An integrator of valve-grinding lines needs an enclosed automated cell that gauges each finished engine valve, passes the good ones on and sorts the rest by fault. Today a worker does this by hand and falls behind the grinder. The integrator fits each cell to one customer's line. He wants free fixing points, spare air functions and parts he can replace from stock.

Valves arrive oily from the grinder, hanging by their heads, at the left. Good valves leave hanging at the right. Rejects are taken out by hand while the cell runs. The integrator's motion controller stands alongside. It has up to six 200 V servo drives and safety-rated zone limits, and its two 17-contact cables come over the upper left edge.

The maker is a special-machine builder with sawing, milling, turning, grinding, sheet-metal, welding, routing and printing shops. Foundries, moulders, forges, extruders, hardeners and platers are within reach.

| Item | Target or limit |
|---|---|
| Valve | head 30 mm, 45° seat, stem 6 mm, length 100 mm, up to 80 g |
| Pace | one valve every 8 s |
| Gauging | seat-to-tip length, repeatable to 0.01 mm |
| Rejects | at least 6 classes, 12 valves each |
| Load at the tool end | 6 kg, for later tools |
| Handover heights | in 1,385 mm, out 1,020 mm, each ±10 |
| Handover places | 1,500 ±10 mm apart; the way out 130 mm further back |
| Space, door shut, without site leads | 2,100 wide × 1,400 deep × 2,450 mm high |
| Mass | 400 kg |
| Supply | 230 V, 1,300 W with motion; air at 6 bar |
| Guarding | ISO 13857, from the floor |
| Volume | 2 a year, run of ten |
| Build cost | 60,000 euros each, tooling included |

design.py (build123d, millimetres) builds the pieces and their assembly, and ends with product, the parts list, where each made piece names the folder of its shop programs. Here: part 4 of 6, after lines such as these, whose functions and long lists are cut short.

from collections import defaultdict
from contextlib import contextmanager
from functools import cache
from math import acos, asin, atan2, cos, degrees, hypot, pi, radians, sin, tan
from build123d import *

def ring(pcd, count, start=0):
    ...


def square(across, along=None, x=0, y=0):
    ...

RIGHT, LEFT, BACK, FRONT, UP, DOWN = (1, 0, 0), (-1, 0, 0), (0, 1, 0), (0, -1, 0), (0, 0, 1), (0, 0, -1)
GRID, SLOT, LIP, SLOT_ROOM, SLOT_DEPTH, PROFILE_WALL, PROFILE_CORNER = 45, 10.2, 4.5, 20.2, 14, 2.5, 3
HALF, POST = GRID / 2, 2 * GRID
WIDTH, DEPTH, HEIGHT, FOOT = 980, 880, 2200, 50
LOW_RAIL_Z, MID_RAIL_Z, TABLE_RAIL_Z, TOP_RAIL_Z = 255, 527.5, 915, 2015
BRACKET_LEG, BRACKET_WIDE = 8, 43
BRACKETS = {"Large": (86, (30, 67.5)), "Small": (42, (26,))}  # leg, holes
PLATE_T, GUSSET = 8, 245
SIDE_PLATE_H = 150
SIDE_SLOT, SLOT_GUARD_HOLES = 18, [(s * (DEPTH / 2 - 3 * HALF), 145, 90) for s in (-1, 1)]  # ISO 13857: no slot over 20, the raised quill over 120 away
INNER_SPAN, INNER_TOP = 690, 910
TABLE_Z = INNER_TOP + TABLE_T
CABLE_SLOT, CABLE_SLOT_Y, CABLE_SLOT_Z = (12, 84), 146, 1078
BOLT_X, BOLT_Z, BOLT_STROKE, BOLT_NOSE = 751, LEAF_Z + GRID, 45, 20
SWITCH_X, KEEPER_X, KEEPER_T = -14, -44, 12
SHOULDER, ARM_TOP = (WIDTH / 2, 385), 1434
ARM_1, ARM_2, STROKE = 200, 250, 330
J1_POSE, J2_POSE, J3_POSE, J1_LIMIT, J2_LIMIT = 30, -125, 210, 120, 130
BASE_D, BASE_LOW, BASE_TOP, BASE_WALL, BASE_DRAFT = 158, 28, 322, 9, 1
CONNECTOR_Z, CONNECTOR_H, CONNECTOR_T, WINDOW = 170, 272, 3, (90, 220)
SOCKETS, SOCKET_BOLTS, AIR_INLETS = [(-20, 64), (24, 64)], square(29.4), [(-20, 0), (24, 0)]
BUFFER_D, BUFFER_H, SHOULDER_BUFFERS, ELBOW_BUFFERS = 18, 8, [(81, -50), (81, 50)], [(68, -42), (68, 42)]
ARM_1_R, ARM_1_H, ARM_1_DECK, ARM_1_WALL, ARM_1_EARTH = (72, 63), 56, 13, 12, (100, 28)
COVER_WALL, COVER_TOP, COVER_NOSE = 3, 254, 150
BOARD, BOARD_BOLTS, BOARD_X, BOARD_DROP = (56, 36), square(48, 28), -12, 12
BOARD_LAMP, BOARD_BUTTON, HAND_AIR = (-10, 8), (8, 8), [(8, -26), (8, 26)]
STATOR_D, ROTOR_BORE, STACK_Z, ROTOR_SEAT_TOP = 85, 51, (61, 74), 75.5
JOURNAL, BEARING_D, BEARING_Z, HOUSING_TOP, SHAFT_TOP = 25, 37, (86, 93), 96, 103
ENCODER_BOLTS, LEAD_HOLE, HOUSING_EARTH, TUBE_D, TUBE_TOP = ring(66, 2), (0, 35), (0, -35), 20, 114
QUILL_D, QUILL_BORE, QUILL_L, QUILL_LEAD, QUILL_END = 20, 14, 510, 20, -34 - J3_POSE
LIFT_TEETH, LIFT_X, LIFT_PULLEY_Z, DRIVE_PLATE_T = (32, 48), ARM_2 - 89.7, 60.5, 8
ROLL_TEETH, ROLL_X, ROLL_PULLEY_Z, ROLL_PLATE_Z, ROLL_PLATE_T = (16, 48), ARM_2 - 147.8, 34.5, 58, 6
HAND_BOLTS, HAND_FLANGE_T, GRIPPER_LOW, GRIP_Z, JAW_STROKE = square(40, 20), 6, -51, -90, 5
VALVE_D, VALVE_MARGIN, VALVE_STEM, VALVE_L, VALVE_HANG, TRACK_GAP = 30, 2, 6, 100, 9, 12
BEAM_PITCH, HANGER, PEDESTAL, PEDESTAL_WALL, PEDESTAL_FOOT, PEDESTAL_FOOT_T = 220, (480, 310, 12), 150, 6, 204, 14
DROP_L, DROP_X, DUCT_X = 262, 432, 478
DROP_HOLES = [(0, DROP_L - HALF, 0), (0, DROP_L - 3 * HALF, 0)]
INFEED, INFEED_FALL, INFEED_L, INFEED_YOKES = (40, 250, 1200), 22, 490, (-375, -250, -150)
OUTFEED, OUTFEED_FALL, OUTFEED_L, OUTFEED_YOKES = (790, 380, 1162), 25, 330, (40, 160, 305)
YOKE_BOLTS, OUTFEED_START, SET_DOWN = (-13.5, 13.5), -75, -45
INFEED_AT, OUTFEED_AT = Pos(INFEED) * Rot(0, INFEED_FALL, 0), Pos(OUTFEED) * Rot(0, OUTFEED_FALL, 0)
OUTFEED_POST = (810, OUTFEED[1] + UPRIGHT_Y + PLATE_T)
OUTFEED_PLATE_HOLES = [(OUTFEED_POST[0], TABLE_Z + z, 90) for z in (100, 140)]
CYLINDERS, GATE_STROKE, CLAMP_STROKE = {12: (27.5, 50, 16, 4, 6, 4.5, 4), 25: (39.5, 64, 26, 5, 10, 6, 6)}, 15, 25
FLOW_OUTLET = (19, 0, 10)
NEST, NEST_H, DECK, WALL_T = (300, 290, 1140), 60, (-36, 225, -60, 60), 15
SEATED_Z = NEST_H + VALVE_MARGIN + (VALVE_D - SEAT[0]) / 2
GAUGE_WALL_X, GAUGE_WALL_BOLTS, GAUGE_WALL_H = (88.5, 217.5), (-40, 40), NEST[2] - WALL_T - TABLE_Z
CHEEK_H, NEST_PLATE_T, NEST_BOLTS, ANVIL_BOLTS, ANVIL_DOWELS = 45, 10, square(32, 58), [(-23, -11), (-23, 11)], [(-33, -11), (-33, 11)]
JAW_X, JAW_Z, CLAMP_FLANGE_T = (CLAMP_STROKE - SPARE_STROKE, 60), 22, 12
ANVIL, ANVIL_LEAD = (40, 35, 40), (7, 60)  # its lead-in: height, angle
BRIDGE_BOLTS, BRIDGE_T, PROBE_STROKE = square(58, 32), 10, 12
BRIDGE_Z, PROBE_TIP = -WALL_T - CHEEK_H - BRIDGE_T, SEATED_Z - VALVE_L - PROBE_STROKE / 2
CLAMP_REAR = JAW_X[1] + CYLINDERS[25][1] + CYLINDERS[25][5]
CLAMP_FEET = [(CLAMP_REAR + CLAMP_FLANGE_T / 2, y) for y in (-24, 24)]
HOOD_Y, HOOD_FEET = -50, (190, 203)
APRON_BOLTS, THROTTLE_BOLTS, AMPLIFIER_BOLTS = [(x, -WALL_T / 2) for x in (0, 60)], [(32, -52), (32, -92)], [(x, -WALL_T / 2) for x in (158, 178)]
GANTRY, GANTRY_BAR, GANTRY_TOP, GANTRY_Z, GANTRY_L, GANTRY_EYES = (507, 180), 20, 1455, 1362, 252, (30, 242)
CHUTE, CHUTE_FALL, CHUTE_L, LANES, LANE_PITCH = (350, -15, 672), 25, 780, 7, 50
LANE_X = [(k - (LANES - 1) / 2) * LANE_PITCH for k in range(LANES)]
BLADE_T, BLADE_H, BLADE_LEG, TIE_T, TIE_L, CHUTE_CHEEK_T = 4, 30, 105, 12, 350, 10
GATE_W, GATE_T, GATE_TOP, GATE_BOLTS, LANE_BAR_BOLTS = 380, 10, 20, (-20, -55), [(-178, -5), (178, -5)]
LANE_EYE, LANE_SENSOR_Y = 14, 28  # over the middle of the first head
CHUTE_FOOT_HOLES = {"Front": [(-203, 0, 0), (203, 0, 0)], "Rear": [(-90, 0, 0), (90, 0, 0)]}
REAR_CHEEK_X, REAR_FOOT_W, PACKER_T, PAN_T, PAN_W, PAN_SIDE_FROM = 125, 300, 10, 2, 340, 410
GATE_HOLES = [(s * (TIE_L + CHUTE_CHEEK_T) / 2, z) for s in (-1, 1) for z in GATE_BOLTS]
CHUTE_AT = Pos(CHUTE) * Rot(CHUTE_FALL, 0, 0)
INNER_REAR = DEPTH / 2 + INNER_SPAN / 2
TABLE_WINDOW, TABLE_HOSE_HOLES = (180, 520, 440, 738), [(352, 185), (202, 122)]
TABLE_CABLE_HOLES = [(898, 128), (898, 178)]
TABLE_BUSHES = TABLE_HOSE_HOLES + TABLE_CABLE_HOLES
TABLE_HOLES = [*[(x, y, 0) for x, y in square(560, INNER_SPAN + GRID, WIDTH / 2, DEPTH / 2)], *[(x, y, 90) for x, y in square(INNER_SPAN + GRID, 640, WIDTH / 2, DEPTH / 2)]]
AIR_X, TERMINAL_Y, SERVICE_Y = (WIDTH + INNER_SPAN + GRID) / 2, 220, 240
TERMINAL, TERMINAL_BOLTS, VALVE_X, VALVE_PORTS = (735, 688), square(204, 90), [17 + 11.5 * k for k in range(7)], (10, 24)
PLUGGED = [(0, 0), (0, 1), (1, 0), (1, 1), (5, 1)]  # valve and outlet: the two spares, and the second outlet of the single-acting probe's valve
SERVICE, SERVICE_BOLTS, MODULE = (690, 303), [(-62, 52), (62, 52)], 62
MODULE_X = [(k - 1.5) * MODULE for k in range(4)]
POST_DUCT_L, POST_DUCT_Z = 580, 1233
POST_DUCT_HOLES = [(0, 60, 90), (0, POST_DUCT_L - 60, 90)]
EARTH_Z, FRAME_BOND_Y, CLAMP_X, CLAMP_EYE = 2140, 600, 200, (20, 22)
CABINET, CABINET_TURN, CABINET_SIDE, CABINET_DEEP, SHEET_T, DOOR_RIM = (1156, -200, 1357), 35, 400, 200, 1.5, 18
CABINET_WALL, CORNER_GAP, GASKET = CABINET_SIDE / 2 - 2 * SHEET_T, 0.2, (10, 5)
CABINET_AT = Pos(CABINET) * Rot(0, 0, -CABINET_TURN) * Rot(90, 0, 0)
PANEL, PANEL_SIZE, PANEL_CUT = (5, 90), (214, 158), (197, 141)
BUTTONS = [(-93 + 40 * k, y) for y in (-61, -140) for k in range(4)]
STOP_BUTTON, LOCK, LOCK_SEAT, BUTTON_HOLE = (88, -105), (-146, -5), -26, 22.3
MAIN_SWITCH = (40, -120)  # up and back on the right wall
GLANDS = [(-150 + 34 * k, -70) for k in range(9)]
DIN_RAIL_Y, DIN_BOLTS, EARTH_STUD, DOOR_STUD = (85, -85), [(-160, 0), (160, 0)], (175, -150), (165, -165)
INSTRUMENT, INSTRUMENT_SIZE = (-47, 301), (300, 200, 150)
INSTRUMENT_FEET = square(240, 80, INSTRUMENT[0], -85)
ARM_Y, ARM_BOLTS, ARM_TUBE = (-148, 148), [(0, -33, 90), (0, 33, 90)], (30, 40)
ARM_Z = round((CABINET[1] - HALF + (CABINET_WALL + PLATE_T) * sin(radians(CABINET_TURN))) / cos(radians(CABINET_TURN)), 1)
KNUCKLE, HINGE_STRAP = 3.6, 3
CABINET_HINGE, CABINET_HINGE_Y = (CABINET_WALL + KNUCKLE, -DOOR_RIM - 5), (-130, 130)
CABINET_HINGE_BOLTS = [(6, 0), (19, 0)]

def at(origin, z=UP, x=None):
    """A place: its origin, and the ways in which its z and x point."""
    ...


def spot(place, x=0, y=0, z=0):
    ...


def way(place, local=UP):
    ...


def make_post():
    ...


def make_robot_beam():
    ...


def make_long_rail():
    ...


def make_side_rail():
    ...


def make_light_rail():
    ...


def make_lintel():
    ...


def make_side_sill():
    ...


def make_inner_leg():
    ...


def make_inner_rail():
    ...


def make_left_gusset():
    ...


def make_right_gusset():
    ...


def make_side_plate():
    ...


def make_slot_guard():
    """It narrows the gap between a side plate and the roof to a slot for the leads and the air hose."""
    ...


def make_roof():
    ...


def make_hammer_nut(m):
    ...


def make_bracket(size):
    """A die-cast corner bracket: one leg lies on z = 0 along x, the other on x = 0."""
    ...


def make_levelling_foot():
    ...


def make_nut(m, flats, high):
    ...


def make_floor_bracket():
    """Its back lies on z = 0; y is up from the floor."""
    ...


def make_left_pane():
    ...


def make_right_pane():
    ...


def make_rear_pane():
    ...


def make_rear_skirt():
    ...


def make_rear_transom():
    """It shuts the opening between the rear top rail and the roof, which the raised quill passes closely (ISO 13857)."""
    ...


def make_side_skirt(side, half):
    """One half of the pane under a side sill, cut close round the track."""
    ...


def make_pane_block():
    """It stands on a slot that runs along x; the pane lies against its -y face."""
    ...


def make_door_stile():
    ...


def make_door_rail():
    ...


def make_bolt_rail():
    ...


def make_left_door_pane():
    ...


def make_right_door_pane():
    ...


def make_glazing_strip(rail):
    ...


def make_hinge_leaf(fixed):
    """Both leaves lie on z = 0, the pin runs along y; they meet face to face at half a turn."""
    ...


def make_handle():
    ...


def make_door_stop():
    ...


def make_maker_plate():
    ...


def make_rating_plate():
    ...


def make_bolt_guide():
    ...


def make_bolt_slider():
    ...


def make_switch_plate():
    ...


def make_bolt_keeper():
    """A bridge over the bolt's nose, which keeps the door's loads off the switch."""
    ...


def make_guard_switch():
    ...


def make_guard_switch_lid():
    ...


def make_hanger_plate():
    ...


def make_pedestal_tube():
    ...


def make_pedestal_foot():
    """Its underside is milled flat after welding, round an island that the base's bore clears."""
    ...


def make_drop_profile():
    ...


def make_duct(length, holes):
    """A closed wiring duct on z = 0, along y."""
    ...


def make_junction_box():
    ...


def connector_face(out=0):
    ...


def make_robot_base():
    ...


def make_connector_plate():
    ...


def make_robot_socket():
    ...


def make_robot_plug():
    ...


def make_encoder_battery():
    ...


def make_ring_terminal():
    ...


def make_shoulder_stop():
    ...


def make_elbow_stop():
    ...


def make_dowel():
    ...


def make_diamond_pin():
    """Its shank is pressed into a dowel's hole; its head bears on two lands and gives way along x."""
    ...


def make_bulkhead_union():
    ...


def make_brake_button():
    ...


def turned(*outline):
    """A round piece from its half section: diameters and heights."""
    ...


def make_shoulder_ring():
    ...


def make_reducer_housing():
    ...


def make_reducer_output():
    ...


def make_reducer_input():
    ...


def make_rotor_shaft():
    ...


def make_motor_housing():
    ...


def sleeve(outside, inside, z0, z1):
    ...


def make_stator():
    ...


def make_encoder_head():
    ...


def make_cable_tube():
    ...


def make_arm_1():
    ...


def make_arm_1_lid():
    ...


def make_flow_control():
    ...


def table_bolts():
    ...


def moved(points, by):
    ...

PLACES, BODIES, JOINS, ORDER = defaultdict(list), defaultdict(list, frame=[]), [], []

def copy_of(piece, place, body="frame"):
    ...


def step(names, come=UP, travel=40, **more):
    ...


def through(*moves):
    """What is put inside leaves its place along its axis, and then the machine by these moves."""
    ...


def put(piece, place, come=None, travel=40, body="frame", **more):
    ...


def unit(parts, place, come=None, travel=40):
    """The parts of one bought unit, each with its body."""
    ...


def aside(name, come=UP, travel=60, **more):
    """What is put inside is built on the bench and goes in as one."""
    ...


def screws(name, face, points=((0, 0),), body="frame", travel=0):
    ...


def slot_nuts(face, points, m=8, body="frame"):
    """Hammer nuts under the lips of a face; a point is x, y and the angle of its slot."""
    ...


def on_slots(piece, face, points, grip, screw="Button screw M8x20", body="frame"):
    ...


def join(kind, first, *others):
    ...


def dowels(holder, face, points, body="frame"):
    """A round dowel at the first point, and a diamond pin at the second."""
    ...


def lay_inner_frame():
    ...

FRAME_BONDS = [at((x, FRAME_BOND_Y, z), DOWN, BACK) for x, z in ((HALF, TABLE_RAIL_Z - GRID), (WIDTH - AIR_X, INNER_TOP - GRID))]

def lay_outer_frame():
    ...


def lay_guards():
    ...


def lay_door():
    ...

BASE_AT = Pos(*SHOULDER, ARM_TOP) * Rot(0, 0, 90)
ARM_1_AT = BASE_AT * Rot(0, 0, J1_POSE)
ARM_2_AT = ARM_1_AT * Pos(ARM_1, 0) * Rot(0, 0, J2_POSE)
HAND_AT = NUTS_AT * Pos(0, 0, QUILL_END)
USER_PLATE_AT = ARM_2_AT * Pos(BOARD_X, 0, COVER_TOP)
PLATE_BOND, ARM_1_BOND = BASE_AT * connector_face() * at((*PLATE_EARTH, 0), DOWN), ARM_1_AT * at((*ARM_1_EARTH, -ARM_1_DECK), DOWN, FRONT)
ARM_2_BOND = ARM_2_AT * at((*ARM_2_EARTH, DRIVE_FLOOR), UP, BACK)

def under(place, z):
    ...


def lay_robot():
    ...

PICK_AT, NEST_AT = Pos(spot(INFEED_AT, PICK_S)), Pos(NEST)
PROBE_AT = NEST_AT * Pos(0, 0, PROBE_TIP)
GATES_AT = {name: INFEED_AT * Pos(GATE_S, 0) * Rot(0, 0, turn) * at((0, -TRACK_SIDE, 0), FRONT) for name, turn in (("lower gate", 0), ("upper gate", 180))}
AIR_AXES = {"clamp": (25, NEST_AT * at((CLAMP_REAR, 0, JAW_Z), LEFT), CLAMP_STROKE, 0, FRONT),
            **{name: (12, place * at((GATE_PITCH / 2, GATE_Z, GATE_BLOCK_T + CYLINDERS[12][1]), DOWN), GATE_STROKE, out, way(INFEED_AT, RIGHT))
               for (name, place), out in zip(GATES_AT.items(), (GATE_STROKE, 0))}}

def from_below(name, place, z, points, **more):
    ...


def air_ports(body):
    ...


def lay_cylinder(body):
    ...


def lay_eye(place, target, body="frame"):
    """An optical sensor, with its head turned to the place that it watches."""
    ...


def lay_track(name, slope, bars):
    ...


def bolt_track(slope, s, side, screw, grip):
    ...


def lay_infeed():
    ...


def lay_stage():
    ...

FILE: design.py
def lay_gauge():
    put("Gauge deck", NEST_AT)
    put("Gauge hood", NEST_AT * at((0, HOOD_Y + WALL_T / 2, 0), FRONT), UP)
    from_below("Cap screw M5x25", NEST_AT, -WALL_T, [(x, HOOD_Y) for x in HOOD_FEET])
    with aside("stem clamp", UP, 100):
        lay_cylinder("clamp")
        with aside("jaw with insert", LEFT):
            join("press", put("Clamp jaw", NEST_AT, body="clamp"), put("Jaw insert", NEST_AT * at((JAW_X[1], 0, JAW_Z), RIGHT), body="clamp"))
        put("Clamp flange", NEST_AT, RIGHT)
        screws("Cap screw M5x20", NEST_AT * at((CLAMP_REAR + CLAMP_FLANGE_T, 0, JAW_Z), RIGHT), square(CYLINDERS[25][2]))
    from_below("Cap screw M6x25", NEST_AT, -WALL_T, CLAMP_FEET)
    step([copy_of("Nest cheek", NEST_AT * Rot(0, 0, turn)) for turn in (0, 180)], travel=100)
    step([copy_of("Nest pillar", NEST_AT * Pos(x, y)) for x, y in NEST_BOLTS], travel=100)
    top = NEST_AT * Pos(0, 0, CHEEK_H + NEST_PLATE_T)
    with aside("nest"):
        seat = NEST_AT * Pos(0, 0, CHEEK_H)
        plate = put("Nest plate", seat)
        join("glue", plate, put("Nest bush", top))
        dowels(plate, under(seat, 0), ANVIL_DOWELS)
        put("Anvil", seat * Pos(0, 0, -ANVIL[2]), DOWN)
        screws("Cap screw M4x20", top, ANVIL_BOLTS)
    screws("Cap screw M5x65", top, NEST_BOLTS)
    step([copy_of("Nest pillar", NEST_AT * Pos(x, y, BRIDGE_Z + BRIDGE_T)) for x, y in BRIDGE_BOLTS], DOWN)
    with aside("probe in its bridge", DOWN):
        bridge = NEST_AT * Pos(0, 0, BRIDGE_Z)
        unit({"Probe": "frame", "Probe plunger": "probe"}, PROBE_AT)
        put("Probe nut", bridge * Pos(0, 0, -6))
        put("Probe bridge", bridge)
        put("Probe nut", bridge * Pos(0, 0, BRIDGE_T))
    from_below("Cap screw M5x65", bridge, 0, BRIDGE_BOLTS)
    for x in GAUGE_WALL_X:
        put("Gauge wall", Pos(NEST[0] + x, NEST[1], TABLE_Z), DOWN)
        screws("Cap screw M6x25", NEST_AT, [(x, y) for y in GAUGE_WALL_BOLTS])
    face = NEST_AT * at((0, DECK[2], 0), FRONT)
    put("Gauge apron", face)
    screws("Cap screw M5x20", face * Pos(0, 0, 10), APRON_BOLTS)
    put("Throttle block", face * Pos(0, 0, 10))
    screws("Cap screw M4x16", face * Pos(0, 0, 16), THROTTLE_BOLTS, travel=40)
    put("Probe amplifier", face)
    screws("Cap screw M5x16", face * Pos(0, 0, 6), AMPLIFIER_BOLTS, travel=45)

def lay_table():
    top = Pos(0, 0, INNER_TOP)
    slot_nuts(top, TABLE_HOLES)
    with aside("table", UP, 100):
        join("glue", put("Table plate", top), *step([copy_of("Grommet", Pos(x, y, TABLE_Z)) for x, y in TABLE_BUSHES]))
        with aside("gauge", UP, 200):
            lay_gauge()
        with aside("gantry", FRONT):
            bar = Pos(GANTRY[0] - GANTRY_BAR / 2, GANTRY[1], GANTRY_Z)
            put("Gantry post", Pos(*GANTRY, TABLE_Z))
            put("Gantry bar", bar, LEFT)
            screws("Cap screw M6x30", bar * at((GANTRY_BAR, 0, 0), RIGHT))
            for x, watched in zip(GANTRY_EYES, (spot(OUTFEED_AT, SET_DOWN, 0, VALVE_HANG), spot(NEST_AT, 0, 0, SEATED_Z))):
                lay_eye(under(bar * Pos(-x, 0), -GANTRY_BAR / 2), watched)
            screws("Button screw M4x30", bar * Pos(0, 0, GANTRY_BAR / 2), [(-x, 0) for x in GANTRY_EYES])
        put("Outfeed upright", Pos(*OUTFEED_POST, TABLE_Z))
        for screw, points in zip(("Cap screw M6x25", "Cap screw M8x30", "Core screw M12x30"), table_bolts().values()):
            from_below(screw, top, 0, points)
    screws("Cap screw M8x25", Pos(0, 0, TABLE_Z), TABLE_HOLES)


def lay_outfeed():
    on_slots("Outfeed plate", at((0, OUTFEED_POST[1] - HALF, 0), FRONT), OUTFEED_PLATE_HOLES, PLATE_T)
    with through((400, 0, 0)), aside("outfeed", way(OUTFEED_AT, RIGHT), 60):
        lay_track("Outfeed", OUTFEED_AT, [("Outfeed bar", TRACK_GAP)] * 2)
    bolt_track(OUTFEED_AT, OUTFEED_YOKES[0], 1, "Cap screw M6x55", PLATE_T)


def lay_chute():
    front, rear = Pos(CHUTE[0], HALF, MID_RAIL_Z + HALF), at((CHUTE[0], DEPTH - HALF, TABLE_RAIL_Z - GRID), DOWN)
    for end, face, out in (("Front", front, FRONT), ("Rear", rear, BACK)):
        with through(out):
            slot_nuts(face, CHUTE_FOOT_HOLES[end])
    with through([-560 * v for v in way(CHUTE_AT, BACK)], FRONT), aside("chute", FRONT, 55):  # stitch-welded in a jig, then coated
        baffle = put("Pan baffle", at(spot(CHUTE_AT, 0, PAN_SIDE_FROM, -BLADE_LEG), FRONT), DOWN)  # it spaces the blades
        blades = [put("Lane blade", CHUTE_AT * at((lane + dx, 0, 0), RIGHT), DOWN, 120) for lane in LANE_X for dx in (-TRACK_GAP / 2 - BLADE_T, TRACK_GAP / 2)]
        ties = step([copy_of("Chute tie", CHUTE_AT * Pos(0, y, -BLADE_LEG)) for y in (0, CHUTE_L - BLADE_H)], way(CHUTE_AT, DOWN))
        for blade in blades:
            join("weld", blade, *ties)
        floor = put("Pan floor", CHUTE_AT * Pos(0, 0, -BLADE_LEG - PAN_T), way(CHUTE_AT, DOWN))
        sides = [put("Pan side", at((CHUTE[0] + x, 0, 0), RIGHT), UP) for x in (-PAN_W / 2 - PAN_T, PAN_W / 2)]
        join("weld", floor, *ties, *sides)
        join("weld", baffle, floor, *sides)
        for end, tie, foot, x in (("Front", ties[0], front, (TIE_L + CHUTE_CHEEK_T) / 2), ("Rear", ties[1], rear * Pos(0, 0, PACKER_T), REAR_CHEEK_X)):
            cheeks = [put(f"{end} chute cheek", at((CHUTE[0] + s * x - CHUTE_CHEEK_T / 2, 0, 0), RIGHT), (s, 0, 0), 70) for s in (-1, 1)]
            join("weld", tie, *cheeks)
            join("weld", put(f"{end} chute foot", foot, way(foot, DOWN)), *cheeks)
        gate = CHUTE_AT * at((0, 0, 0), FRONT)
        put("Chute gate", gate, way(CHUTE_AT), 140)
        screws("Button screw M4x20", gate * Pos(0, 0, GATE_T), GATE_HOLES)
        put("Lane bar", CHUTE_AT * Pos(0, 0, GATE_TOP))
        screws("Button screw M4x16", CHUTE_AT * Pos(0, 0, GATE_TOP + 6), LANE_BAR_BOLTS)
        step([copy_of("Lane sensor", CHUTE_AT * Pos(x, LANE_SENSOR_Y, GATE_TOP + 6)) for x in LANE_X], way(CHUTE_AT))
        screws("Cap screw M4x12", CHUTE_AT * Pos(0, LANE_SENSOR_Y, GATE_TOP + 12), [(x, 0) for x in LANE_X], travel=40)
    put("Chute packer", rear, BACK, 60)
    with through(FRONT):
        screws("Button screw M8x20", front * Pos(0, 0, PLATE_T), CHUTE_FOOT_HOLES["Front"])
    with through(BACK):
        screws("Cap screw M8x30", rear * Pos(0, 0, PACKER_T + PLATE_T), CHUTE_FOOT_HOLES["Rear"])


TERMINAL_AT, SERVICE_AT = at((TERMINAL[0], TERMINAL_Y - PLATE_T, TERMINAL[1]), FRONT), at((SERVICE[0], SERVICE_Y - PLATE_T, SERVICE[1]), FRONT)
MAIN_SWITCH_AT = CABINET_AT * at((CABINET_WALL, *MAIN_SWITCH), RIGHT)
CLAMP_Y = [SHOULDER[1] + s * BEAM_PITCH / 2 + slot for s in (-1, 1) for slot in (-HALF, HALF)]
DIN_UNITS = {"Breaker": (-125, 0), "Power supply": (-75, 0), "Controller": (25, 0), "Safety relay": (115, 0), "Terminal row": (0, 1)}  # place along which rail


def din(piece):
    x, row = DIN_UNITS[piece]
    return CABINET_AT * Pos(x, DIN_RAIL_Y[row], SHEET_T - CABINET_DEEP)


def lay_air():
    holes = [(h, 0, 0) for h in BRACKETS["Large"][1]]
    for plate, y, up in (("Terminal plate", TERMINAL_Y, 1), ("Service plate", SERVICE_Y, -1)):
        corner = (AIR_X, y, MID_RAIL_Z + up * HALF)
        seat = at(corner, (0, 0, up), BACK)
        with through(RIGHT):
            slot_nuts(seat, holes)
            put("Large bracket", seat, travel=5)
            screws("Button screw M8x20", seat * Pos(0, 0, BRACKET_LEG), holes, travel=90)
        with aside(f"{plate} with its unit", RIGHT, 460):
            put(plate, at((0, y, 0), FRONT))
            if up > 0:
                step([copy_of("Valve terminal", TERMINAL_AT), copy_of("Bus plug", TERMINAL_AT),
                      *[copy_of("Blanking plug", TERMINAL_AT * at((VALVE_X[k], -58, VALVE_PORTS[side]), FRONT)) for k, side in PLUGGED]], way(TERMINAL_AT))
                screws("Cap screw M5x14", TERMINAL_AT * Pos(0, 0, 6), TERMINAL_BOLTS, travel=60)
            else:
                step([copy_of("Service unit", SERVICE_AT), copy_of("Air coupling", SERVICE_AT * at((-2 * MODULE - 40, -10, 34), FRONT)),
                      *[copy_of("Service knob", SERVICE_AT * at((x, 41, 34), BACK)) for x in MODULE_X[:3]]], FRONT)
                screws("Cap screw M5x14", SERVICE_AT * Pos(0, 0, 6), SERVICE_BOLTS, travel=80)
        with through(RIGHT):
            screws("Button screw M8x16", at(corner, BACK, (0, 0, up)) * Pos(0, 0, BRACKET_LEG), holes, travel=90)
    with through((0, -60, 0), LEFT):
        on_slots("Drop duct", at((WIDTH - AIR_X, INNER_REAR, MID_RAIL_Z + 30), FRONT), [(x, y, 90) for x, y, _ in DROP_HOLES], 2, "Button screw M6x12")


def lay_cabinet_door():
    body, inside = "cabinet door", CABINET_AT * Pos(0, 0, -SHEET_T)
    stud = under(inside * Pos(*DOOR_STUD), 0)
    join("weld", "Cabinet door-1", put("Earth stud", stud, body=body))
    join("glue", "Cabinet door-1", put("Door gasket", inside, way(inside, DOWN), body=body))
    panel = CABINET_AT * Pos(*PANEL)
    case, *fronts = step([copy_of("Touch panel", panel, body), copy_of("Touch panel keys", panel * Pos(0, 0, 4), body), copy_of("Touch panel screen", panel * Pos(0, 0, 4), body)], way(panel), 60)
    join("glue", case, *fronts)  # bonded by the panel's maker
    join("clamp", case, put("Touch panel clamp", panel, way(panel, DOWN), 50, body))  # its screw clips are drawn as one frame
    kinds = ("Green button", "Amber button", "Green button", "Blue button", "Red button", "Selector switch", "Green button", "Red button", "Stop button")
    for kind, (x, y) in zip(kinds, (*BUTTONS, STOP_BUTTON)):
        put("Stop collar plate" if kind == "Stop button" else "Legend holder", CABINET_AT * Pos(x, y), body=body)
        put(kind, CABINET_AT * Pos(x, y), body=body)
        put("Contact block", inside * Pos(x, y), way(inside, DOWN), body=body)
    put("Earth tag", stud * Pos(0, 0, 1), body=body)
    put("Nut M8", stud * Pos(0, 0, 3), body=body)
    lock = CABINET_AT * Pos(*LOCK)
    unit({"Lock housing": body, "Lock cam": "lock"}, lock)
    put("Lock housing nut", lock * Pos(0, 0, -SHEET_T - 5), way(lock, DOWN), body=body)
    put("Lock tongue", lock, way(lock, DOWN), body="lock")
    screws("Button screw M5x10", under(lock, LOCK_SEAT - 3), body="lock")


def lay_cabinet():
    out, back = way(CABINET_AT), CABINET_AT * Pos(0, 0, -CABINET_DEEP)
    pads = [CABINET_AT * at((-CABINET_WALL, y, ARM_Z), LEFT, UP) for y in ARM_Y]
    for k, (y, pad) in enumerate(zip(ARM_Y, pads), 1):
        foot = at((WIDTH, HALF, CABINET[2] + y), RIGHT)
        slot_nuts(foot, ARM_BOLTS)
        with aside(f"cabinet arm {k}", RIGHT):
            join("weld", put("Arm tube", Pos(WIDTH + PLATE_T, HALF, CABINET[2] + y)), put("Arm plate", foot, LEFT), put("Arm plate", pad, RIGHT))
        with through(FRONT):
            screws("Button screw M8x20", foot * Pos(0, 0, PLATE_T), ARM_BOLTS)
    hinges = [CABINET_AT * at((CABINET_HINGE[0], y, CABINET_HINGE[1]), BACK) for y in CABINET_HINGE_Y]
    with aside("cabinet", way(CABINET_AT, RIGHT)):
        shell = put("Cabinet body", back)
        join("weld", shell, put("Wall stiffener", CABINET_AT * at((SHEET_T - CABINET_WALL, 0, 0), RIGHT), out, CABINET_DEEP))  # to wall, roof and floor
        join("weld", shell, put("Lock keeper", CABINET_AT * Pos(SHEET_T - CABINET_WALL, LOCK[1], LOCK_SEAT + 0.05)))
        unit({"Main switch": "frame", "Main switch knob": "frame"}, MAIN_SWITCH_AT)
        with through(out):
            put("Main switch block", MAIN_SWITCH_AT * Pos(0, 0, -SHEET_T), way(CABINET_AT, LEFT), 20)
        with through(out):
            join("press", shell, *step([copy_of("Clinch nut", place * at((-KNUCKLE - SHEET_T, 16, -u), LEFT)) for place in hinges for u, _ in CABINET_HINGE_BOLTS], way(CABINET_AT, LEFT), 10))  # clinched
        for x, z in GLANDS:
            face = CABINET_AT * at((x, -CABINET_WALL, z), FRONT)
            put("Gland", face)
            with through(out):
                put("Gland nut", face * Pos(0, 0, -SHEET_T - 5), UP, 12)
        for row, y in enumerate(DIN_RAIL_Y):
            with aside(f"rail {row + 1} with its units", out, 220):
                bar = put("DIN rail", back * Pos(0, y, SHEET_T))
                join("clamp", bar, *[put(piece, din(piece), way(back, RIGHT), 330) for piece in DIN_UNITS if DIN_UNITS[piece][1] == row])
            screws("Button screw M5x10", back * Pos(0, y, SHEET_T + 1), DIN_BOLTS)
            step([copy_of("Nut M5", back * Pos(x, y, -4.7)) for x, _ in DIN_BOLTS], way(back, DOWN))
        put("Earth tag", back * Pos(*EARTH_STUD, SHEET_T))
        screws("Button screw M8x12", back * Pos(*EARTH_STUD, SHEET_T + 2))
        put("Nut M8", back * Pos(*EARTH_STUD, -6.8), way(back, DOWN))
        face = CABINET_AT * Pos(*INSTRUMENT)
        step([copy_of("Instrument case", CABINET_AT), copy_of("Instrument keys", face * Pos(-12, 0)), copy_of("Instrument screen", face * Pos(-12, 0)), copy_of("Instrument socket", face * Pos(120, -68))])
        with through(out):
            screws("Button screw M5x12", CABINET_AT * at((0, CABINET_WALL - SHEET_T, 0), FRONT), INSTRUMENT_FEET)
    for pad, inward in zip(pads, (30, -30)):
        with through((0, 0, inward), out):
            screws("Button screw M8x25", under(pad, -SHEET_T - PLATE_T), ARM_BOLTS)
        with through(BACK):
            step([copy_of("Nut M8", pad * Pos(x, y, PLATE_T)) for x, y, _ in ARM_BOLTS], way(pad), 12)
    with aside("cabinet door", out, 80):  # with its lock open
        door = put("Cabinet door", CABINET_AT * Rot(0, 180, 0), body="cabinet door")
        for place in hinges:
            join("weld", door, unit({"Cabinet hinge pin": "frame", "Cabinet hinge eye": "cabinet door"}, place, way(CABINET_AT, RIGHT))[1])
        lay_cabinet_door()
    for place in hinges:
        screws("Button screw M4x8", place * at((HINGE_STRAP - KNUCKLE, 16, 0), RIGHT, DOWN), CABINET_HINGE_BOLTS)


def lay_ducts():
    with through((0, 60, 0), RIGHT):
        on_slots("Post duct", at((WIDTH - 3 * HALF, POST, POST_DUCT_Z), BACK, LEFT), POST_DUCT_HOLES, 2, "Button screw M6x12")
    join("glue", "Side plate-1", put("Edge strip", Pos(0, DEPTH / 2, TOP_RAIL_Z - GRID + SIDE_PLATE_H)))
    join("glue", "Side plate-2", put("Edge strip", Pos(WIDTH, DEPTH / 2 - 60, TOP_RAIL_Z - GRID + SIDE_PLATE_H) * Rot(0, 0, 180)))  # under the air hose
    for y in CLAMP_Y:
        on_slots("Cable clamp", Pos(CLAMP_X, y, TOP_RAIL_Z + GRID), [(0, 0, 0)], 6, "Button screw M6x16")
    on_slots("Earth tag", at((HALF, 0, EARTH_Z), FRONT), [(0, 0, 90)], 2, "Button screw M8x12")


def lay_slot_guards():
    for edge, out, across in ((0, LEFT, FRONT), (WIDTH, RIGHT, BACK)):
        on_slots("Slot guard", at((edge, DEPTH / 2, TOP_RAIL_Z), out, across), SLOT_GUARD_HOLES, PLATE_T)


# ---------------------------------------------------------------- Cables and hoses

DARK, SLATE, VIOLET, LIME, EARTH, BLUE, BEIGE = "black rubber", "#858a8c plastic", "#9a6fae plastic", "#3fae4a plastic", "#d8cf3a plastic", "#2a86d8 plastic", "#e2ded0 plastic"
DUCT_WAYS = [(WIDTH - 3 * HALF + 11 * i, POST + 22 + 10 * j) for i in (-1, 0, 1) for j in (-1, 0, 1)]
HOSE_WAYS, GATE_WAYS = (moved(ring(21, 10), hole) for hole in TABLE_HOSE_HOLES)
POST_WAYS, CABINET_WAYS = (moved(ring(17, 5), hole) for hole in TABLE_CABLE_HOLES)
OVER_PLATE = TOP_RAIL_Z - GRID + SIDE_PLATE_H + 9


def on(place, x, y, z, heading=None, body="frame"):
    return *spot(place, x, y, z), heading and way(place, heading), body


def cable(d, finish, *points):
    """A point is x, y, z, then the way that the cable runs there and the body that holds it, where these matter."""
    places, listed = [Vector(*p[:3]) for p in points], []
    for k, p in enumerate(points):
        heading, body = (*p[3:], *(None, "frame")[len(p) - 3:])
        chords = [(b - a).normalized() for a, b in zip(places[max(k - 1, 0):k + 1], places[max(k, 1):k + 2])]
        listed.append([body, list(p[:3]), [round(v, 3) for v in Vector(heading or sum(chords, Vector())).normalized()]])
    return {"d": d, "finish": finish, "through": listed}


def robot_harness():
    plate = BASE_AT * connector_face(CONNECTOR_T)
    arm = lambda *point: on(ARM_2_AT, *point, body="arm 2")
    power, signal = ([on(plate, x + u, y + v, -12, DOWN) for u, v in ring(16, 6)] for x, y in SOCKETS)
    air = [on(plate, x, y, -16, DOWN) for x, y in AIR_INLETS]
    winding, board_z = STACK_Z[1] + 5.5, COVER_TOP - COVER_WALL - BOARD_DROP
    yield cable(4.5, DARK, power[0], on(BASE_AT, *LEAD_HOLE, 140, DOWN), on(BASE_AT, *LEAD_HOLE, winding, DOWN))
    yield cable(3, SLATE, signal[0], on(BASE_AT, -18, -18, 150, DOWN), on(BASE_AT, -18, -18, HOUSING_TOP + 14, DOWN))
    for pole, colour, x in ((signal[4], DARK, 22), (signal[5], BLUE, 30)):
        yield cable(2, colour, pole, on(plate, x, 20, -40, FRONT), on(plate, x, -72, -14, FRONT))
    tag, housing = lambda place, body="frame": on(place, 16, 0, 2.7, LEFT, body), Pos(*HOUSING_EARTH, HOUSING_TOP)
    start, bonded = on(PLATE_BOND, 16, 0, 2.7, RIGHT), on(ARM_1_BOND, 17.5, 0, 2.7, FRONT, "arm 1")
    yield cable(3, EARTH, power[5], on(plate, 12, 42, -30, FRONT), tag(PLATE_BOND))
    yield cable(3, EARTH, start, on(BASE_AT, -60, -45, 170, RIGHT), on(BASE_AT, 38, -40, 120, DOWN), tag(BASE_AT * housing))
    yield cable(3, EARTH, on(ARM_2_AT * housing, 16, 0, 2.7, RIGHT, "arm 2"), arm(55, -5, 95), arm(64, 16, 62, DOWN), tag(ARM_2_BOND, "arm 2"))
    runs = [(4.5, DARK, power[1], [arm(0, 17.5, 168, BACK), arm(*LEAD_HOLE, 150, DOWN), arm(*LEAD_HOLE, winding, DOWN)]),
            (4, DARK, power[2], [arm(ROLL_X - 21, 0, 170, RIGHT)]),
            (4, DARK, power[3], [arm(ROLL_X, 34, 178, RIGHT), arm(LIFT_X - 21, 21, 175, (1, -1, 0))]),
            (4, BLUE, air[0], [arm(BOARD_X + HAND_AIR[1][0], HAND_AIR[1][1], COVER_TOP - 13, UP)]),
            (3, SLATE, signal[1], [arm(30, 4, 205), arm(ROLL_X - 18, 0, 218, RIGHT)]),
            (3, SLATE, signal[2], [arm(-16, 0, 160, LEFT), arm(-26, 0, 148, DOWN), arm(-25, 0, HOUSING_TOP + 14, DOWN)]),
            (3, SLATE, power[4], [arm(BOARD_X - 13.5, -12, board_z - 1.6, UP)]),
            (4, BLUE, air[1], [arm(BOARD_X + HAND_AIR[0][0], HAND_AIR[0][1], COVER_TOP - 13, UP)]),
            (3, SLATE, signal[3], [arm(ROLL_X, -30, 198, RIGHT), arm(LIFT_X - 19, -19, 197, (1, 1, 0))]),
            (3, EARTH, start, [arm(20, -20, 162), arm(38, -36, 120, DOWN), tag(ARM_2_AT * housing, "arm 2")])]
    for (u, v), (d, finish, start, end) in zip([(0, 0), *ring(12.6, 9)], runs):  # side by side through both hollow joints, free to twist in the tubes
        tubes = [(u, v, TUBE_TOP, DOWN), (u, v, -ARM_1_DECK, DOWN), (26, v, u - 37, RIGHT), (ARM_1 - 26, v, -u - 37, RIGHT), (ARM_1 + u, v, -ARM_1_DECK, UP)]
        in_arm = [on(ARM_1_AT, *p, "arm 1") for p in tubes[1:]]
        yield cable(d, finish, start, on(BASE_AT, u, v, 170, DOWN), on(BASE_AT, *tubes[0]), *in_arm[:2], *[bonded] * (finish == EARTH), *in_arm[2:],
                    arm(u, v, TUBE_TOP, UP), arm(u, v, 146, UP), *end)
    yield cable(3, DARK, arm(BOARD_X + 13, -12, board_z - 1.6, DOWN), arm(40, -36, 185), arm(ROLL_X, -36, 160, RIGHT), arm(LIFT_X - 21, -21, 155, (1, 1, 0)))
    yield cable(3, DARK, arm(BOARD_X + 18, 5, board_z - 1.6, DOWN), arm(40, 14, 200), arm(ROLL_X - 21, 4, 190, RIGHT))
    for s in (-2, 2):
        yield cable(1, DARK, *[arm(BOARD_X + BOARD_BUTTON[0] + s, BOARD_BUTTON[1], z, UP) for z in (board_z, COVER_TOP - 10)])
    for (x, y), port in zip(HAND_AIR, (-3, 3)):
        yield cable(4, BLUE, on(USER_PLATE_AT, x, y, 13, UP, "arm 2"), arm(122, y / 2, 385, RIGHT),
                    on(HAND_AT, port, 0, QUILL_L, DOWN, "quill"), on(HAND_AT, port, 0, -HAND_FLANGE_T, DOWN, "quill"))


def up_the_post(k):
    """Up the duct behind the right post, to the top of the beams."""
    x, y = DUCT_WAYS[k]
    return [(x, y, POST_DUCT_Z - 10, UP), (x, y, POST_DUCT_Z + POST_DUCT_L, UP), (x - 105, y + 45, 1975), (x - 135, y + 65, 2065)]


def down_the_drop(x, y):
    return [(x, y, TOP_RAIL_Z + GRID + 5, DOWN), (x, y, TOP_RAIL_Z + GRID - DROP_L, DOWN)]


def clamped(y, heading):
    return [(CLAMP_X + CLAMP_EYE[0] + s * 14 * heading[0], y, TOP_RAIL_Z + GRID + CLAMP_EYE[1], heading) for s in (-1, 1)]


def over_the_top(y, out):
    return [(660, y - 50, 2085), *clamped(y, LEFT), (-4, out, OVER_PLATE, LEFT)]


def from_gland(k):
    x, z = GLANDS[k]
    return [on(din("Terminal row"), 28 * k - 105, -25, 20, FRONT), on(CABINET_AT, x, 12 - CABINET_WALL, z, FRONT), on(CABINET_AT, x, -CABINET_WALL - 28, z, FRONT)]


def through_skirt(k):
    return [(WIDTH - x, CABLE_SLOT_Y, CABLE_SLOT_Z + 40 - 10 * k, LEFT) for x in (2, 16)]


def into_the_frame(k):
    return [*from_gland(k), (1062 + 12 * k, -12 - 9 * k, 1090 - 8 * k), (1030, 85 + 5 * k, 1112 - 9 * k), *through_skirt(k)]


def cell_cables():
    plate = BASE_AT * connector_face(CONNECTOR_T)
    plugs = [on(plate, x, y + 40, 33, FRONT) for x, y in SOCKETS]
    yield cable(14, DARK, (-385, 300, 1625), (-300, 300, 1557, RIGHT), (-175, 300, 1685), (-125, 300, 1910), (-75, 305, 2070), (-4, 320, OVER_PLATE, RIGHT),
                *clamped(CLAMP_Y[1], RIGHT), (425, 228, 2120), *down_the_drop(DUCT_X - 9, 214), plugs[0])
    yield cable(8, DARK, (-410, 190, 1970), (-330, 190, 1940), (-212, 190, 1695), (-152, 190, 1643, RIGHT), (-80, 190, 1717), (-52, 195, 2060), (-4, 205, OVER_PLATE, RIGHT),
                *clamped(CLAMP_Y[0], RIGHT), (445, 205, 2135), *down_the_drop(DUCT_X + 10, 216), plugs[1])
    yield cable(5, EARTH, (-460, -12, 2076), (-385, -12, 2026), (-280, -12, 2004, RIGHT), (-137, -12, 2073), (HALF - 30, -4.5, EARTH_Z, RIGHT))
    yield cable(5, EARTH, on(FRAME_BONDS[0], -30, 0, 4.5, LEFT), (72, FRAME_BOND_Y - 80, 850, RIGHT), on(FRAME_BONDS[1], -30, 0, 4.5, RIGHT))
    switch = at((WIDTH - GRID, 0, BOLT_Z), FRONT)
    yield cable(6, DARK, *from_gland(0), (1040, -45, 1095, LEFT), (975, -20, 1112, LEFT), on(switch, SWITCH_X + 20, 101, 20, LEFT))
    yield cable(8, DARK, *into_the_frame(1), *up_the_post(8), *over_the_top(CLAMP_Y[3], 560), (-85, 560, 2095), (-200, 560, 2087), (-310, 560, 2113))
    yield cable(8, VIOLET, *into_the_frame(2), (915, 150, 1030, DOWN), *through_table(*CABINET_WAYS[3], DOWN), (912, 150, 700, DOWN), (840, 142, 590, LEFT), (740, 136, 620), on(TERMINAL_AT, -52, -2, 62, LEFT))
    yield cable(8, SLATE, *into_the_frame(3), (922, 162, 1030, DOWN), *through_table(*CABINET_WAYS[2], DOWN), (865, 170, 830), (700, 112, 770), on(TERMINAL_AT, -69, 30, 58, DOWN))
    yield cable(8, SLATE, *into_the_frame(4), *up_the_post(5), *over_the_top(CLAMP_Y[2], 500), (-137, 500, 2005), (-240, 500, 1950, LEFT), (-325, 500, 1970))
    slack = lambda k: [(1205 + 20 * k, -110, 1045 - 8 * k), (1120, 30 + 10 * k, 1020 - 9 * k), *through_skirt(5 + k)]
    yield cable(6, LIME, *from_gland(5), *slack(0), *up_the_post(2), *over_the_top(445, 470), (-210, 470, 2109), (-330, 470, 2118))
    yield cable(7, BEIGE, *from_gland(6), on(CABINET_AT, 70, -265, -140, DOWN), on(CABINET_AT, 80, -190, -CABINET_DEEP - 10, BACK),
                on(CABINET_AT, 90, 190, -CABINET_DEEP - 10, BACK), on(CABINET_AT, 125, 250, -130), on(CABINET_AT, 150, 285, -70, BACK),
                on(CABINET_AT, INSTRUMENT[0] + INSTRUMENT_SIZE[0] / 2, 312, -50, LEFT))
    yield cable(9, BEIGE, *from_gland(7), *slack(1), (908, 182, 1000, DOWN), *through_table(*CABINET_WAYS[1], DOWN), (840, 185, 842, LEFT), (400, 185, 850, LEFT), *through_table(*TABLE_HOSE_HOLES[0]),
                (365, 190, 1025), (415, 188, 1088), (478, 192, 1100), (492, 205, 1040), (468, 215, 1010, LEFT), (445, 216, 1050), on(NEST_AT, 160, DECK[2] - 13, -24, UP))
    yield cable(6, BEIGE, *from_gland(8), *slack(2), (924, 178, 990, DOWN), *through_table(*CABINET_WAYS[0], DOWN), (915, 180, 520, DOWN), (800, 198, 465, LEFT), (752, 198, 420, DOWN), on(SERVICE_AT, MODULE_X[2] + 29, 41, 34, FRONT))
    yield cable(8, VIOLET, on(TERMINAL_AT, -52, -30, 62, RIGHT), (715, 125, 625, DOWN), (680, 118, 572), (620, 135, 560), (640, 172, 545), (800, 150, 562, RIGHT), (885, 135, 585),
                (*DUCT_WAYS[4], 700, UP), *past_table(4), *up_the_post(4), *over_the_top(600, 640), (-105, 650, 2071), (-205, 650, 2025, LEFT), (-285, 650, 2051))
    box = Pos(*SHOULDER, ARM_TOP + BASE_TOP) * at((-PEDESTAL / 2, 0, PEDESTAL_FOOT_T), LEFT, FRONT)
    yield cable(8, SLATE, on(box, 40, 45, 55, RIGHT), (362, 215, 1900, UP), (355, 215, 2040), (280, 290, 2085), (-4, 385, OVER_PLATE, LEFT),
                (-70, 380, 2040), (-192, 380, 1962, LEFT), (-285, 380, 1988), (-355, 380, 2050))
    yield cable(6, SLATE, on(TERMINAL_AT, -17, 30, 58, UP), (760, 112, 745), (865, 120, 790), *past_table(1), *up_the_post(1)[:2], (800, 160, 1935), (560, 250, 1925, LEFT),
                (410, 270, 1860), on(box, 40, 45, 25, LEFT))


def through_table(x, y, heading=UP):
    return [(x, y, INNER_TOP - 10, heading), (x, y, TABLE_Z + 8, heading)][::heading[2]]


def past_table(k, heading=UP):
    """Between the bush behind the right post and a way of the duct over it."""
    bush = POST_WAYS[(7, 4, 1, 0, 3).index(k)]
    return sorted([*through_table(*bush, heading), (*DUCT_WAYS[k], TABLE_Z + 120, heading)], key=lambda p: p[2] * heading[2])


def from_valve(k, side):
    return [on(TERMINAL_AT, VALVE_X[k], -58, VALVE_PORTS[side], FRONT), (705, 190 - 14 * side, 592 - 5 * k, LEFT), (600 - 5 * k, 190 - 14 * side, 680, UP), (520, 170 - 10 * side, 835 - 5 * k, LEFT)]


def hoses():
    yield cable(8, BLUE, (1900, 100, 1890), (1510, 100, 1980), (1250, 100, 2068), (1060, 105, 2118), (WIDTH, 112, OVER_PLATE, LEFT), (*DUCT_WAYS[7], 2070, DOWN), *past_table(7, DOWN),
                (*DUCT_WAYS[7], 700, DOWN), (*DUCT_WAYS[7], 480, DOWN), (895, 190, 260), (780, 198, 150, LEFT), (580, 198, 155, LEFT), on(SERVICE_AT, -2 * MODULE - 40, -78, 34, BACK))
    yield cable(8, BLUE, on(SERVICE_AT, 2 * MODULE + 8, 0, 34, RIGHT), (872, 198, 360), (892, 195, 520, UP), (890, 195, 640, UP), on(TERMINAL_AT, 110, 0, 17, LEFT))
    plate = BASE_AT * connector_face(CONNECTOR_T)
    yield cable(4, BLUE, *from_valve(5, 0), *through_table(*HOSE_WAYS[3]), on(NEST_AT, 42, DECK[2] - 21, -100, UP))
    yield cable(4, BLUE, on(NEST_AT, 14, DECK[2] - 21, -80, LEFT), (268, 212, 1035), (262, 245, 1003), on(PROBE_AT, 0, -10, -100, BACK))
    for side in (0, 1):
        port = {name: on(air_ports(name)[side], *FLOW_OUTLET, LEFT) for name in AIR_AXES}
        for k, gate in enumerate(GATES_AT):
            y = port[gate][1]
            yield cable(4, BLUE, *from_valve(2 + k, side), (270, 120, 850 - 5 * k, LEFT), *through_table(*GATE_WAYS[2 * k + side]), (172, y, 1060, UP), (170, y, 1150, UP), port[gate])
        yield cable(4, BLUE, *from_valve(4, side), *through_table(*HOSE_WAYS[1 + side]), (392 - 20 * side, 205, 1150, UP), (392 - 20 * side, 235, 1190), port["clamp"])
        yield cable(4, BLUE, on(TERMINAL_AT, VALVE_X[6], -58, VALVE_PORTS[side], FRONT), (860, 170, 598 - 6 * side), (*DUCT_WAYS[3 * side], 700, UP), *past_table(3 * side), *up_the_post(3 * side),
                    (560, 195, 2100, LEFT), *down_the_drop(DUCT_X + 2 + 8 * side, 198), on(plate, AIR_INLETS[side][0], 36, 55, FRONT), on(plate, *AIR_INLETS[side], 10, DOWN))


def sensor_leads():
    inputs = (on(TERMINAL_AT, -39 + 5.5 * (k // 2), 54, 38 + 8 * (k % 2), BACK) for k in range(18))
    under_table = lambda k: [next(inputs), (620, 172 + 4 * (k % 3), 858 + 4 * (k // 3), LEFT)]
    for k, x in enumerate(LANE_X):
        yield cable(4, DARK, next(inputs), (640, 186, 772 + 4 * k, LEFT), on(CHUTE_AT, 215, 72 + 4 * (k % 3), GATE_TOP + 12 + 4 * (k // 3), LEFT),
                    on(CHUTE_AT, x + 22, 72 + 4 * (k % 3), GATE_TOP + 12 + 4 * (k // 3), LEFT), on(CHUTE_AT, x, 54, GATE_TOP + 20, FRONT))
    switches = [on(place, 0, 0, 0, LEFT) for place in PLACES["Cylinder switch"]]
    for k, route in enumerate(([(380, 210, 1125, UP), (382, 245, 1170), (398, 290, 1192), (405, 326, 1178)], [(385, 212, 1110), (388, 235, 1156)])):
        yield cable(2.5, DARK, *under_table(k), *through_table(*HOSE_WAYS[(7, 0)[k]]), *route, switches[k])
    for k, groove in enumerate(PLACES["Cylinder switch"][2:], 2):
        x, y, z = spot(groove, 22)
        yield cable(2.5, DARK, *under_table(k), (260, 122, 868, LEFT), *through_table(*GATE_WAYS[2 + k]), (x + 20, y, 1040), (x, y, z - 25, UP), switches[k])
    yield cable(3, DARK, *under_table(9), (260, 122, 868, LEFT), *through_table(*GATE_WAYS[9]), (245, 240, 1060, UP), (252, INFEED[1], 1138, UP), on(PLACES["Pick sensor"][0], 0, 0, 50, DOWN))
    for k, eye in enumerate(PLACES["Optical sensor"][:2]):
        yield cable(3, DARK, *under_table(6 + k), *through_table(*HOSE_WAYS[8 + k]), (440, 172 + 4 * k, 955), (GANTRY[0] - 13, 172 + 4 * k, 1020, UP), (GANTRY[0] - 13, 172 + 4 * k, 1290, UP),
                    *[(470, 162, 1345, LEFT), (310, 172, 1346, LEFT)] * k, on(eye, 9, 0, 20, LEFT))
    yield cable(3, DARK, *under_table(8), (200, 230, 850), (100, 300, 845), (10, 395, 850, LEFT), (-14, 408, 900, UP), (-18, 412, 1000), on(PLACES["Optical sensor"][2], 9, 0, 20, LEFT, "stage"))
    yield cable(5, SLATE, next(inputs), (790, 165, 775, RIGHT), (856, 165, 700, DOWN), (815, 160, 560), (805, 180, 450), on(SERVICE_AT, MODULE_X[3], 41, 34, FRONT))
    yield cable(4, BEIGE, on(NEST_AT, 176, DECK[2] - 13, -24, DOWN), (420, 208, 1020, LEFT), (290, 195, 1010, LEFT), (250, 240, 1020), on(PROBE_AT, -10, 0, -75, RIGHT))


def cabinet_wires():
    row = lambda x: on(din("Terminal row"), x, 25, 20, BACK)
    for piece, high, poles in (("Power supply", 125, {-18: EARTH, 6: DARK, 18: BLUE}),
                               ("Controller", 100, {-55: DARK, -48: BLUE, -20: VIOLET, 10: LIME}), ("Safety relay", 100, {-8: DARK, -3: BLUE, 3: SLATE, 8: SLATE})):
        for x, colour in poles.items():
            yield cable(3, colour, row(0.9 * (DIN_UNITS[piece][0] + x)), on(din(piece), x, -high / 2, 25, BACK))
    for x, colour in ((-9, DARK), (9, BLUE)):
        yield cable(3, colour, row(112 + x / 2), on(CABINET_AT, 172 + x / 2, -20, -135), on(MAIN_SWITCH_AT, -21.5, x, -18, RIGHT))
        yield cable(3, colour, on(MAIN_SWITCH_AT, -10, x, -31.5, DOWN), on(CABINET_AT, 120, 5 + x / 3, -130, LEFT), on(CABINET_AT, -95, 5 + x / 3, -150, LEFT), on(din("Breaker"), x, -42.5, 25, BACK))
        yield cable(3, colour, on(din("Breaker"), x, 42.5, 25, BACK), on(din("Breaker"), 28, 88 - x, 25, RIGHT), on(din("Power supply"), -x, 62.5, 25, FRONT))
    yield cable(3, EARTH, on(din("Terminal row"), 108, -25, 10, FRONT), on(CABINET_AT, EARTH_STUD[0] - 30, EARTH_STUD[1], SHEET_T + 4.5 - CABINET_DEEP, RIGHT))
    door = lambda *point: on(CABINET_AT, *point, body="cabinet door")
    yield cable(3, EARTH, on(din("Terminal row"), 125, 0, 25, RIGHT), on(CABINET_AT, 178, -95, -70), door(165, -135, -45), door(112, -160, -25, UP),
                door(DOOR_STUD[0] - 30, DOOR_STUD[1], -7, RIGHT))
    ends = [*[("Controller", 5 * k + 15, x, y, -SHEET_T - 45) for k, (x, y) in enumerate(BUTTONS)], ("Controller", -10, *PANEL, -44), ("Controller", -20, PANEL[0] + 30, PANEL[1], -44),
            *[("Safety relay", s, STOP_BUTTON[0], STOP_BUTTON[1] + 2 * s, -SHEET_T - 45) for s in (-5, 5)]]
    for (u, v), (piece, pole, x, y, z) in zip(ring(13, len(ends)), ends):  # one loom, which twists along the hinge
        yield cable(3, SLATE, on(din(piece), pole, 50, 40, BACK), on(CABINET_AT, 140, 168 + u, -110 + v), on(CABINET_AT, 175 + u, 110, -60 + v, FRONT),
                    door(170 + u, -20, -55 + v, FRONT), door(125, -60 - u, -75 + v, LEFT), door(x + 22, y, z - 24, LEFT), door(x, y, z, UP))


lay_inner_frame()
lay_air()
lay_table()
lay_outer_frame()
lay_outfeed()
lay_chute()
lay_infeed()
lay_robot()
lay_ducts()
lay_door()
lay_guards()
lay_stage()
lay_cabinet()
lay_slot_guards()


def over(x, y, elbow, hand=0):
    """The turns that bring the quill over a point, with the fingers turned so far from front and rear."""
    dx, dy = x - SHOULDER[0], y - SHOULDER[1]
    bend = elbow * acos((dx ** 2 + dy ** 2 - ARM_1 ** 2 - ARM_2 ** 2) / (2 * ARM_1 * ARM_2))
    turn = degrees(atan2(-dx, dy) - atan2(ARM_2 * sin(bend), ARM_1 + ARM_2 * cos(bend)))
    return {"J1": turn - J1_POSE, "J2": degrees(bend) - J2_POSE, "J4": hand - turn - degrees(bend)}


def down_to(z):
    """The travel of J3 that brings the face of the valve's head to this height."""
    return {"J3": z - spot(HAND_AT, 0, 0, GRIP_Z)[2]}


def jaws(opened):
    return {"near jaw": opened, "far jaw": opened}


def end_stops(joint, pose, first, buffer, stop, wide):
    """The turns at which a link's two buffers meet the stop behind the joint."""
    turn = 180 - degrees(atan2(buffer[1], buffer[0]) + asin((wide + BUFFER_D) / 2 / hypot(*buffer)))
    return [{"joint": joint, "at": round(s * turn - pose, 1), "between": [f"Stop buffer-{first + k}", stop]} for k, s in enumerate((-1, 1))]


def hinge(name, on, moves, place, **more):
    return {"name": name, "type": "hinge", "on": on, "moves": moves, "at": spot(place), "axis": way(place), **more}


def slide(name, on, moves, place, low, high, **more):
    return {"name": name, "type": "slide", "on": on, "moves": moves, "at": spot(place), "axis": way(place), "range": [low, high], **more}


PROFILE, ALU, SHEET_ALU, STEEL, STAINLESS = "aluminium 6063-T6", "aluminium 6061-T6", "aluminium 5052-H32", "mild steel S235", "stainless steel 304"
ANODISED, ZINC, BLACK, YELLOW, WHITE, GREY, GREEN = "aluminium", "zinc steel", "black paint", "#e0a812 paint", "#e6e9ec paint", "#d5d8d6 paint", "#1f9d62 plastic"

def copies(piece, shape):
    return [place * shape for place in PLACES[piece]]


def made(folder, material, finish, **more):
    return {"folder": folder, "material": material, "finish": finish, **more}


def bought(name, material, finish, grams, tapped=(), **more):
    return {"bought": name, "material": material, "finish": finish, "grams": grams, **({"threads": tapped} if tapped else {}), **more}


if __name__ == "__main__":
    assembly = Compound(children=[
        *copies("Post", make_post()),  # Post
        *copies("Robot beam", make_robot_beam()),  # Robot beam
        *copies("Long rail", make_long_rail()),  # Long rail
        *copies("Side rail", make_side_rail()),  # Side rail
        *copies("Light rail", make_light_rail()),  # Light rail
        *copies("Lintel", make_lintel()),  # Lintel
        *copies("Side sill", make_side_sill()),  # Side sill
        *copies("Inner leg", make_inner_leg()),  # Inner leg
        *copies("Inner rail", make_inner_rail()),  # Inner rail
        *copies("Left gusset", make_left_gusset()),  # Left gusset
        *copies("Right gusset", make_right_gusset()),  # Right gusset
        *copies("Side plate", make_side_plate()),  # Side plate
        *copies("Slot guard", make_slot_guard()),  # Slot guard
        *copies("Roof", make_roof()),  # Roof
        *copies("Large bracket", make_bracket("Large")),  # Large bracket
        *copies("Small bracket", make_bracket("Small")),  # Small bracket
        *copies("Levelling foot", make_levelling_foot()),  # Levelling foot
        *copies("Lock nut", make_nut(12, 18, 10.8)),  # Lock nut
        *copies("Floor bracket", make_floor_bracket()),  # Floor bracket
        *copies("Hammer nut M8", make_hammer_nut(8)),  # Hammer nut M8
        *copies("Hammer nut M6", make_hammer_nut(6)),  # Hammer nut M6
        *copies("Hammer nut M5", make_hammer_nut(5)),  # Hammer nut M5
        *copies("Left pane", make_left_pane()),  # Left pane
        *copies("Right pane", make_right_pane()),  # Right pane
        *copies("Rear pane", make_rear_pane()),  # Rear pane
        *copies("Left front skirt", make_side_skirt("left", "front")),  # Left front skirt
        *copies("Left rear skirt", make_side_skirt("left", "rear")),  # Left rear skirt
        *copies("Right front skirt", make_side_skirt("right", "front")),  # Right front skirt
        *copies("Right rear skirt", make_side_skirt("right", "rear")),  # Right rear skirt
        *copies("Rear skirt", make_rear_skirt()),  # Rear skirt
        *copies("Rear transom", make_rear_transom()),  # Rear transom
        *copies("Pane block", make_pane_block()),  # Pane block
        *copies("Door stile", make_door_stile()),  # Door stile
        *copies("Door rail", make_door_rail()),  # Door rail
        *copies("Bolt rail", make_bolt_rail()),  # Bolt rail
        *copies("Left door pane", make_left_door_pane()),  # Left door pane
        *copies("Right door pane", make_right_door_pane()),  # Right door pane
        *copies("Left glazing strip", make_glazing_strip(GRID)),  # Left glazing strip
        *copies("Right glazing strip", make_glazing_strip(POST)),  # Right glazing strip
        *copies("Hinge pin leaf", make_hinge_leaf(True)),  # Hinge pin leaf
        *copies("Hinge eye leaf", make_hinge_leaf(False)),  # Hinge eye leaf
        *copies("Handle", make_handle()),  # Handle
        *copies("Door stop", make_door_stop()),  # Door stop
        *copies("Maker plate", make_maker_plate()),  # Maker plate
        *copies("Rating plate", make_rating_plate()),  # Rating plate
        *copies("Bolt guide", make_bolt_guide()),  # Bolt guide
        *copies("Bolt slider", make_bolt_slider()),  # Bolt slider
        *copies("Switch plate", make_switch_plate()),  # Switch plate
        *copies("Bolt keeper", make_bolt_keeper()),  # Bolt keeper
        *copies("Guard switch", make_guard_switch()),  # Guard switch
        *copies("Guard switch lid", make_guard_switch_lid()),  # Guard switch lid
        *copies("Hanger plate", make_hanger_plate()),  # Hanger plate
        *copies("Pedestal tube", make_pedestal_tube()),  # Pedestal tube
        *copies("Pedestal foot", make_pedestal_foot()),  # Pedestal foot
        *copies("Drop profile", make_drop_profile()),  # Drop profile
        *copies("Drop duct", make_duct(DROP_L, DROP_HOLES)),  # Drop duct
        *copies("Junction box", make_junction_box()),  # Junction box
        *copies("Robot base", make_robot_base()),  # Robot base
        *copies("Connector plate", make_connector_plate()),  # Connector plate
        *copies("Robot socket", make_robot_socket()),  # Robot socket
        *copies("Robot plug", make_robot_plug()),  # Robot plug
        *copies("Encoder battery", make_encoder_battery()),  # Encoder battery
        *copies("Ring terminal", make_ring_terminal()),  # Ring terminal
        *copies("Dowel", make_dowel()),  # Dowel
        *copies("Diamond pin", make_diamond_pin()),  # Diamond pin
        *copies("Shoulder stop", make_shoulder_stop()),  # Shoulder stop
        *copies("Elbow stop", make_elbow_stop()),  # Elbow stop
        *copies("Stop buffer", sleeve(BUFFER_D, 8.2, 0, BUFFER_H)),  # Stop buffer
        *copies("Flow control", make_flow_control()),  # Flow control
        *copies("Bulkhead union", make_bulkhead_union()),  # Bulkhead union
        *copies("Bulkhead nut", make_nut(10, 12, 3)),  # Bulkhead nut
        *copies("Brake button", make_brake_button()),  # Brake button
        *copies("Brake button nut", make_nut(7, 10, 2)),  # Brake button nut
        *copies("Lens", turned((0, -3), (7.1, -3), (7.1, 0), (9, 0), (9, 1), (6, 2.5), (0, 3))),  # Lens
        *copies("Shoulder ring", make_shoulder_ring()),  # Shoulder ring
        *copies("Shoulder reducer housing", make_reducer_housing()),  # Shoulder reducer housing
        *copies("Shoulder reducer output", make_reducer_output()),  # Shoulder reducer output
        *copies("Shoulder reducer input", make_reducer_input()),  # Shoulder reducer input
        *copies("Elbow reducer housing", make_reducer_housing()),  # Elbow reducer housing
        *copies("Elbow reducer output", make_reducer_output()),  # Elbow reducer output
        *copies("Elbow reducer input", make_reducer_input()),  # Elbow reducer input
        *copies("Rotor shaft", make_rotor_shaft()),  # Rotor shaft
        *copies("Motor housing", make_motor_housing()),  # Motor housing
        *copies("Motor stator", make_stator()),  # Motor stator
        *copies("Motor rotor", sleeve(61.8, ROTOR_BORE, *STACK_Z)),  # Motor rotor
        *copies("Rotor bearing inner ring", sleeve(28.8, JOURNAL, 0, 7)),  # Rotor bearing inner ring
        *copies("Rotor bearing outer ring", sleeve(BEARING_D, 28.9, 0, 7)),  # Rotor bearing outer ring
        *copies("Encoder ring", sleeve(39, JOURNAL + 0.05, HOUSING_TOP + 1, HOUSING_TOP + 7)),  # Encoder ring
        *copies("Encoder head", make_encoder_head()),  # Encoder head
        *copies("Cable tube", make_cable_tube()),  # Cable tube
        *copies("Arm 1", make_arm_1()),  # Arm 1
        *copies("Arm 1 lid", make_arm_1_lid()),  # Arm 1 lid
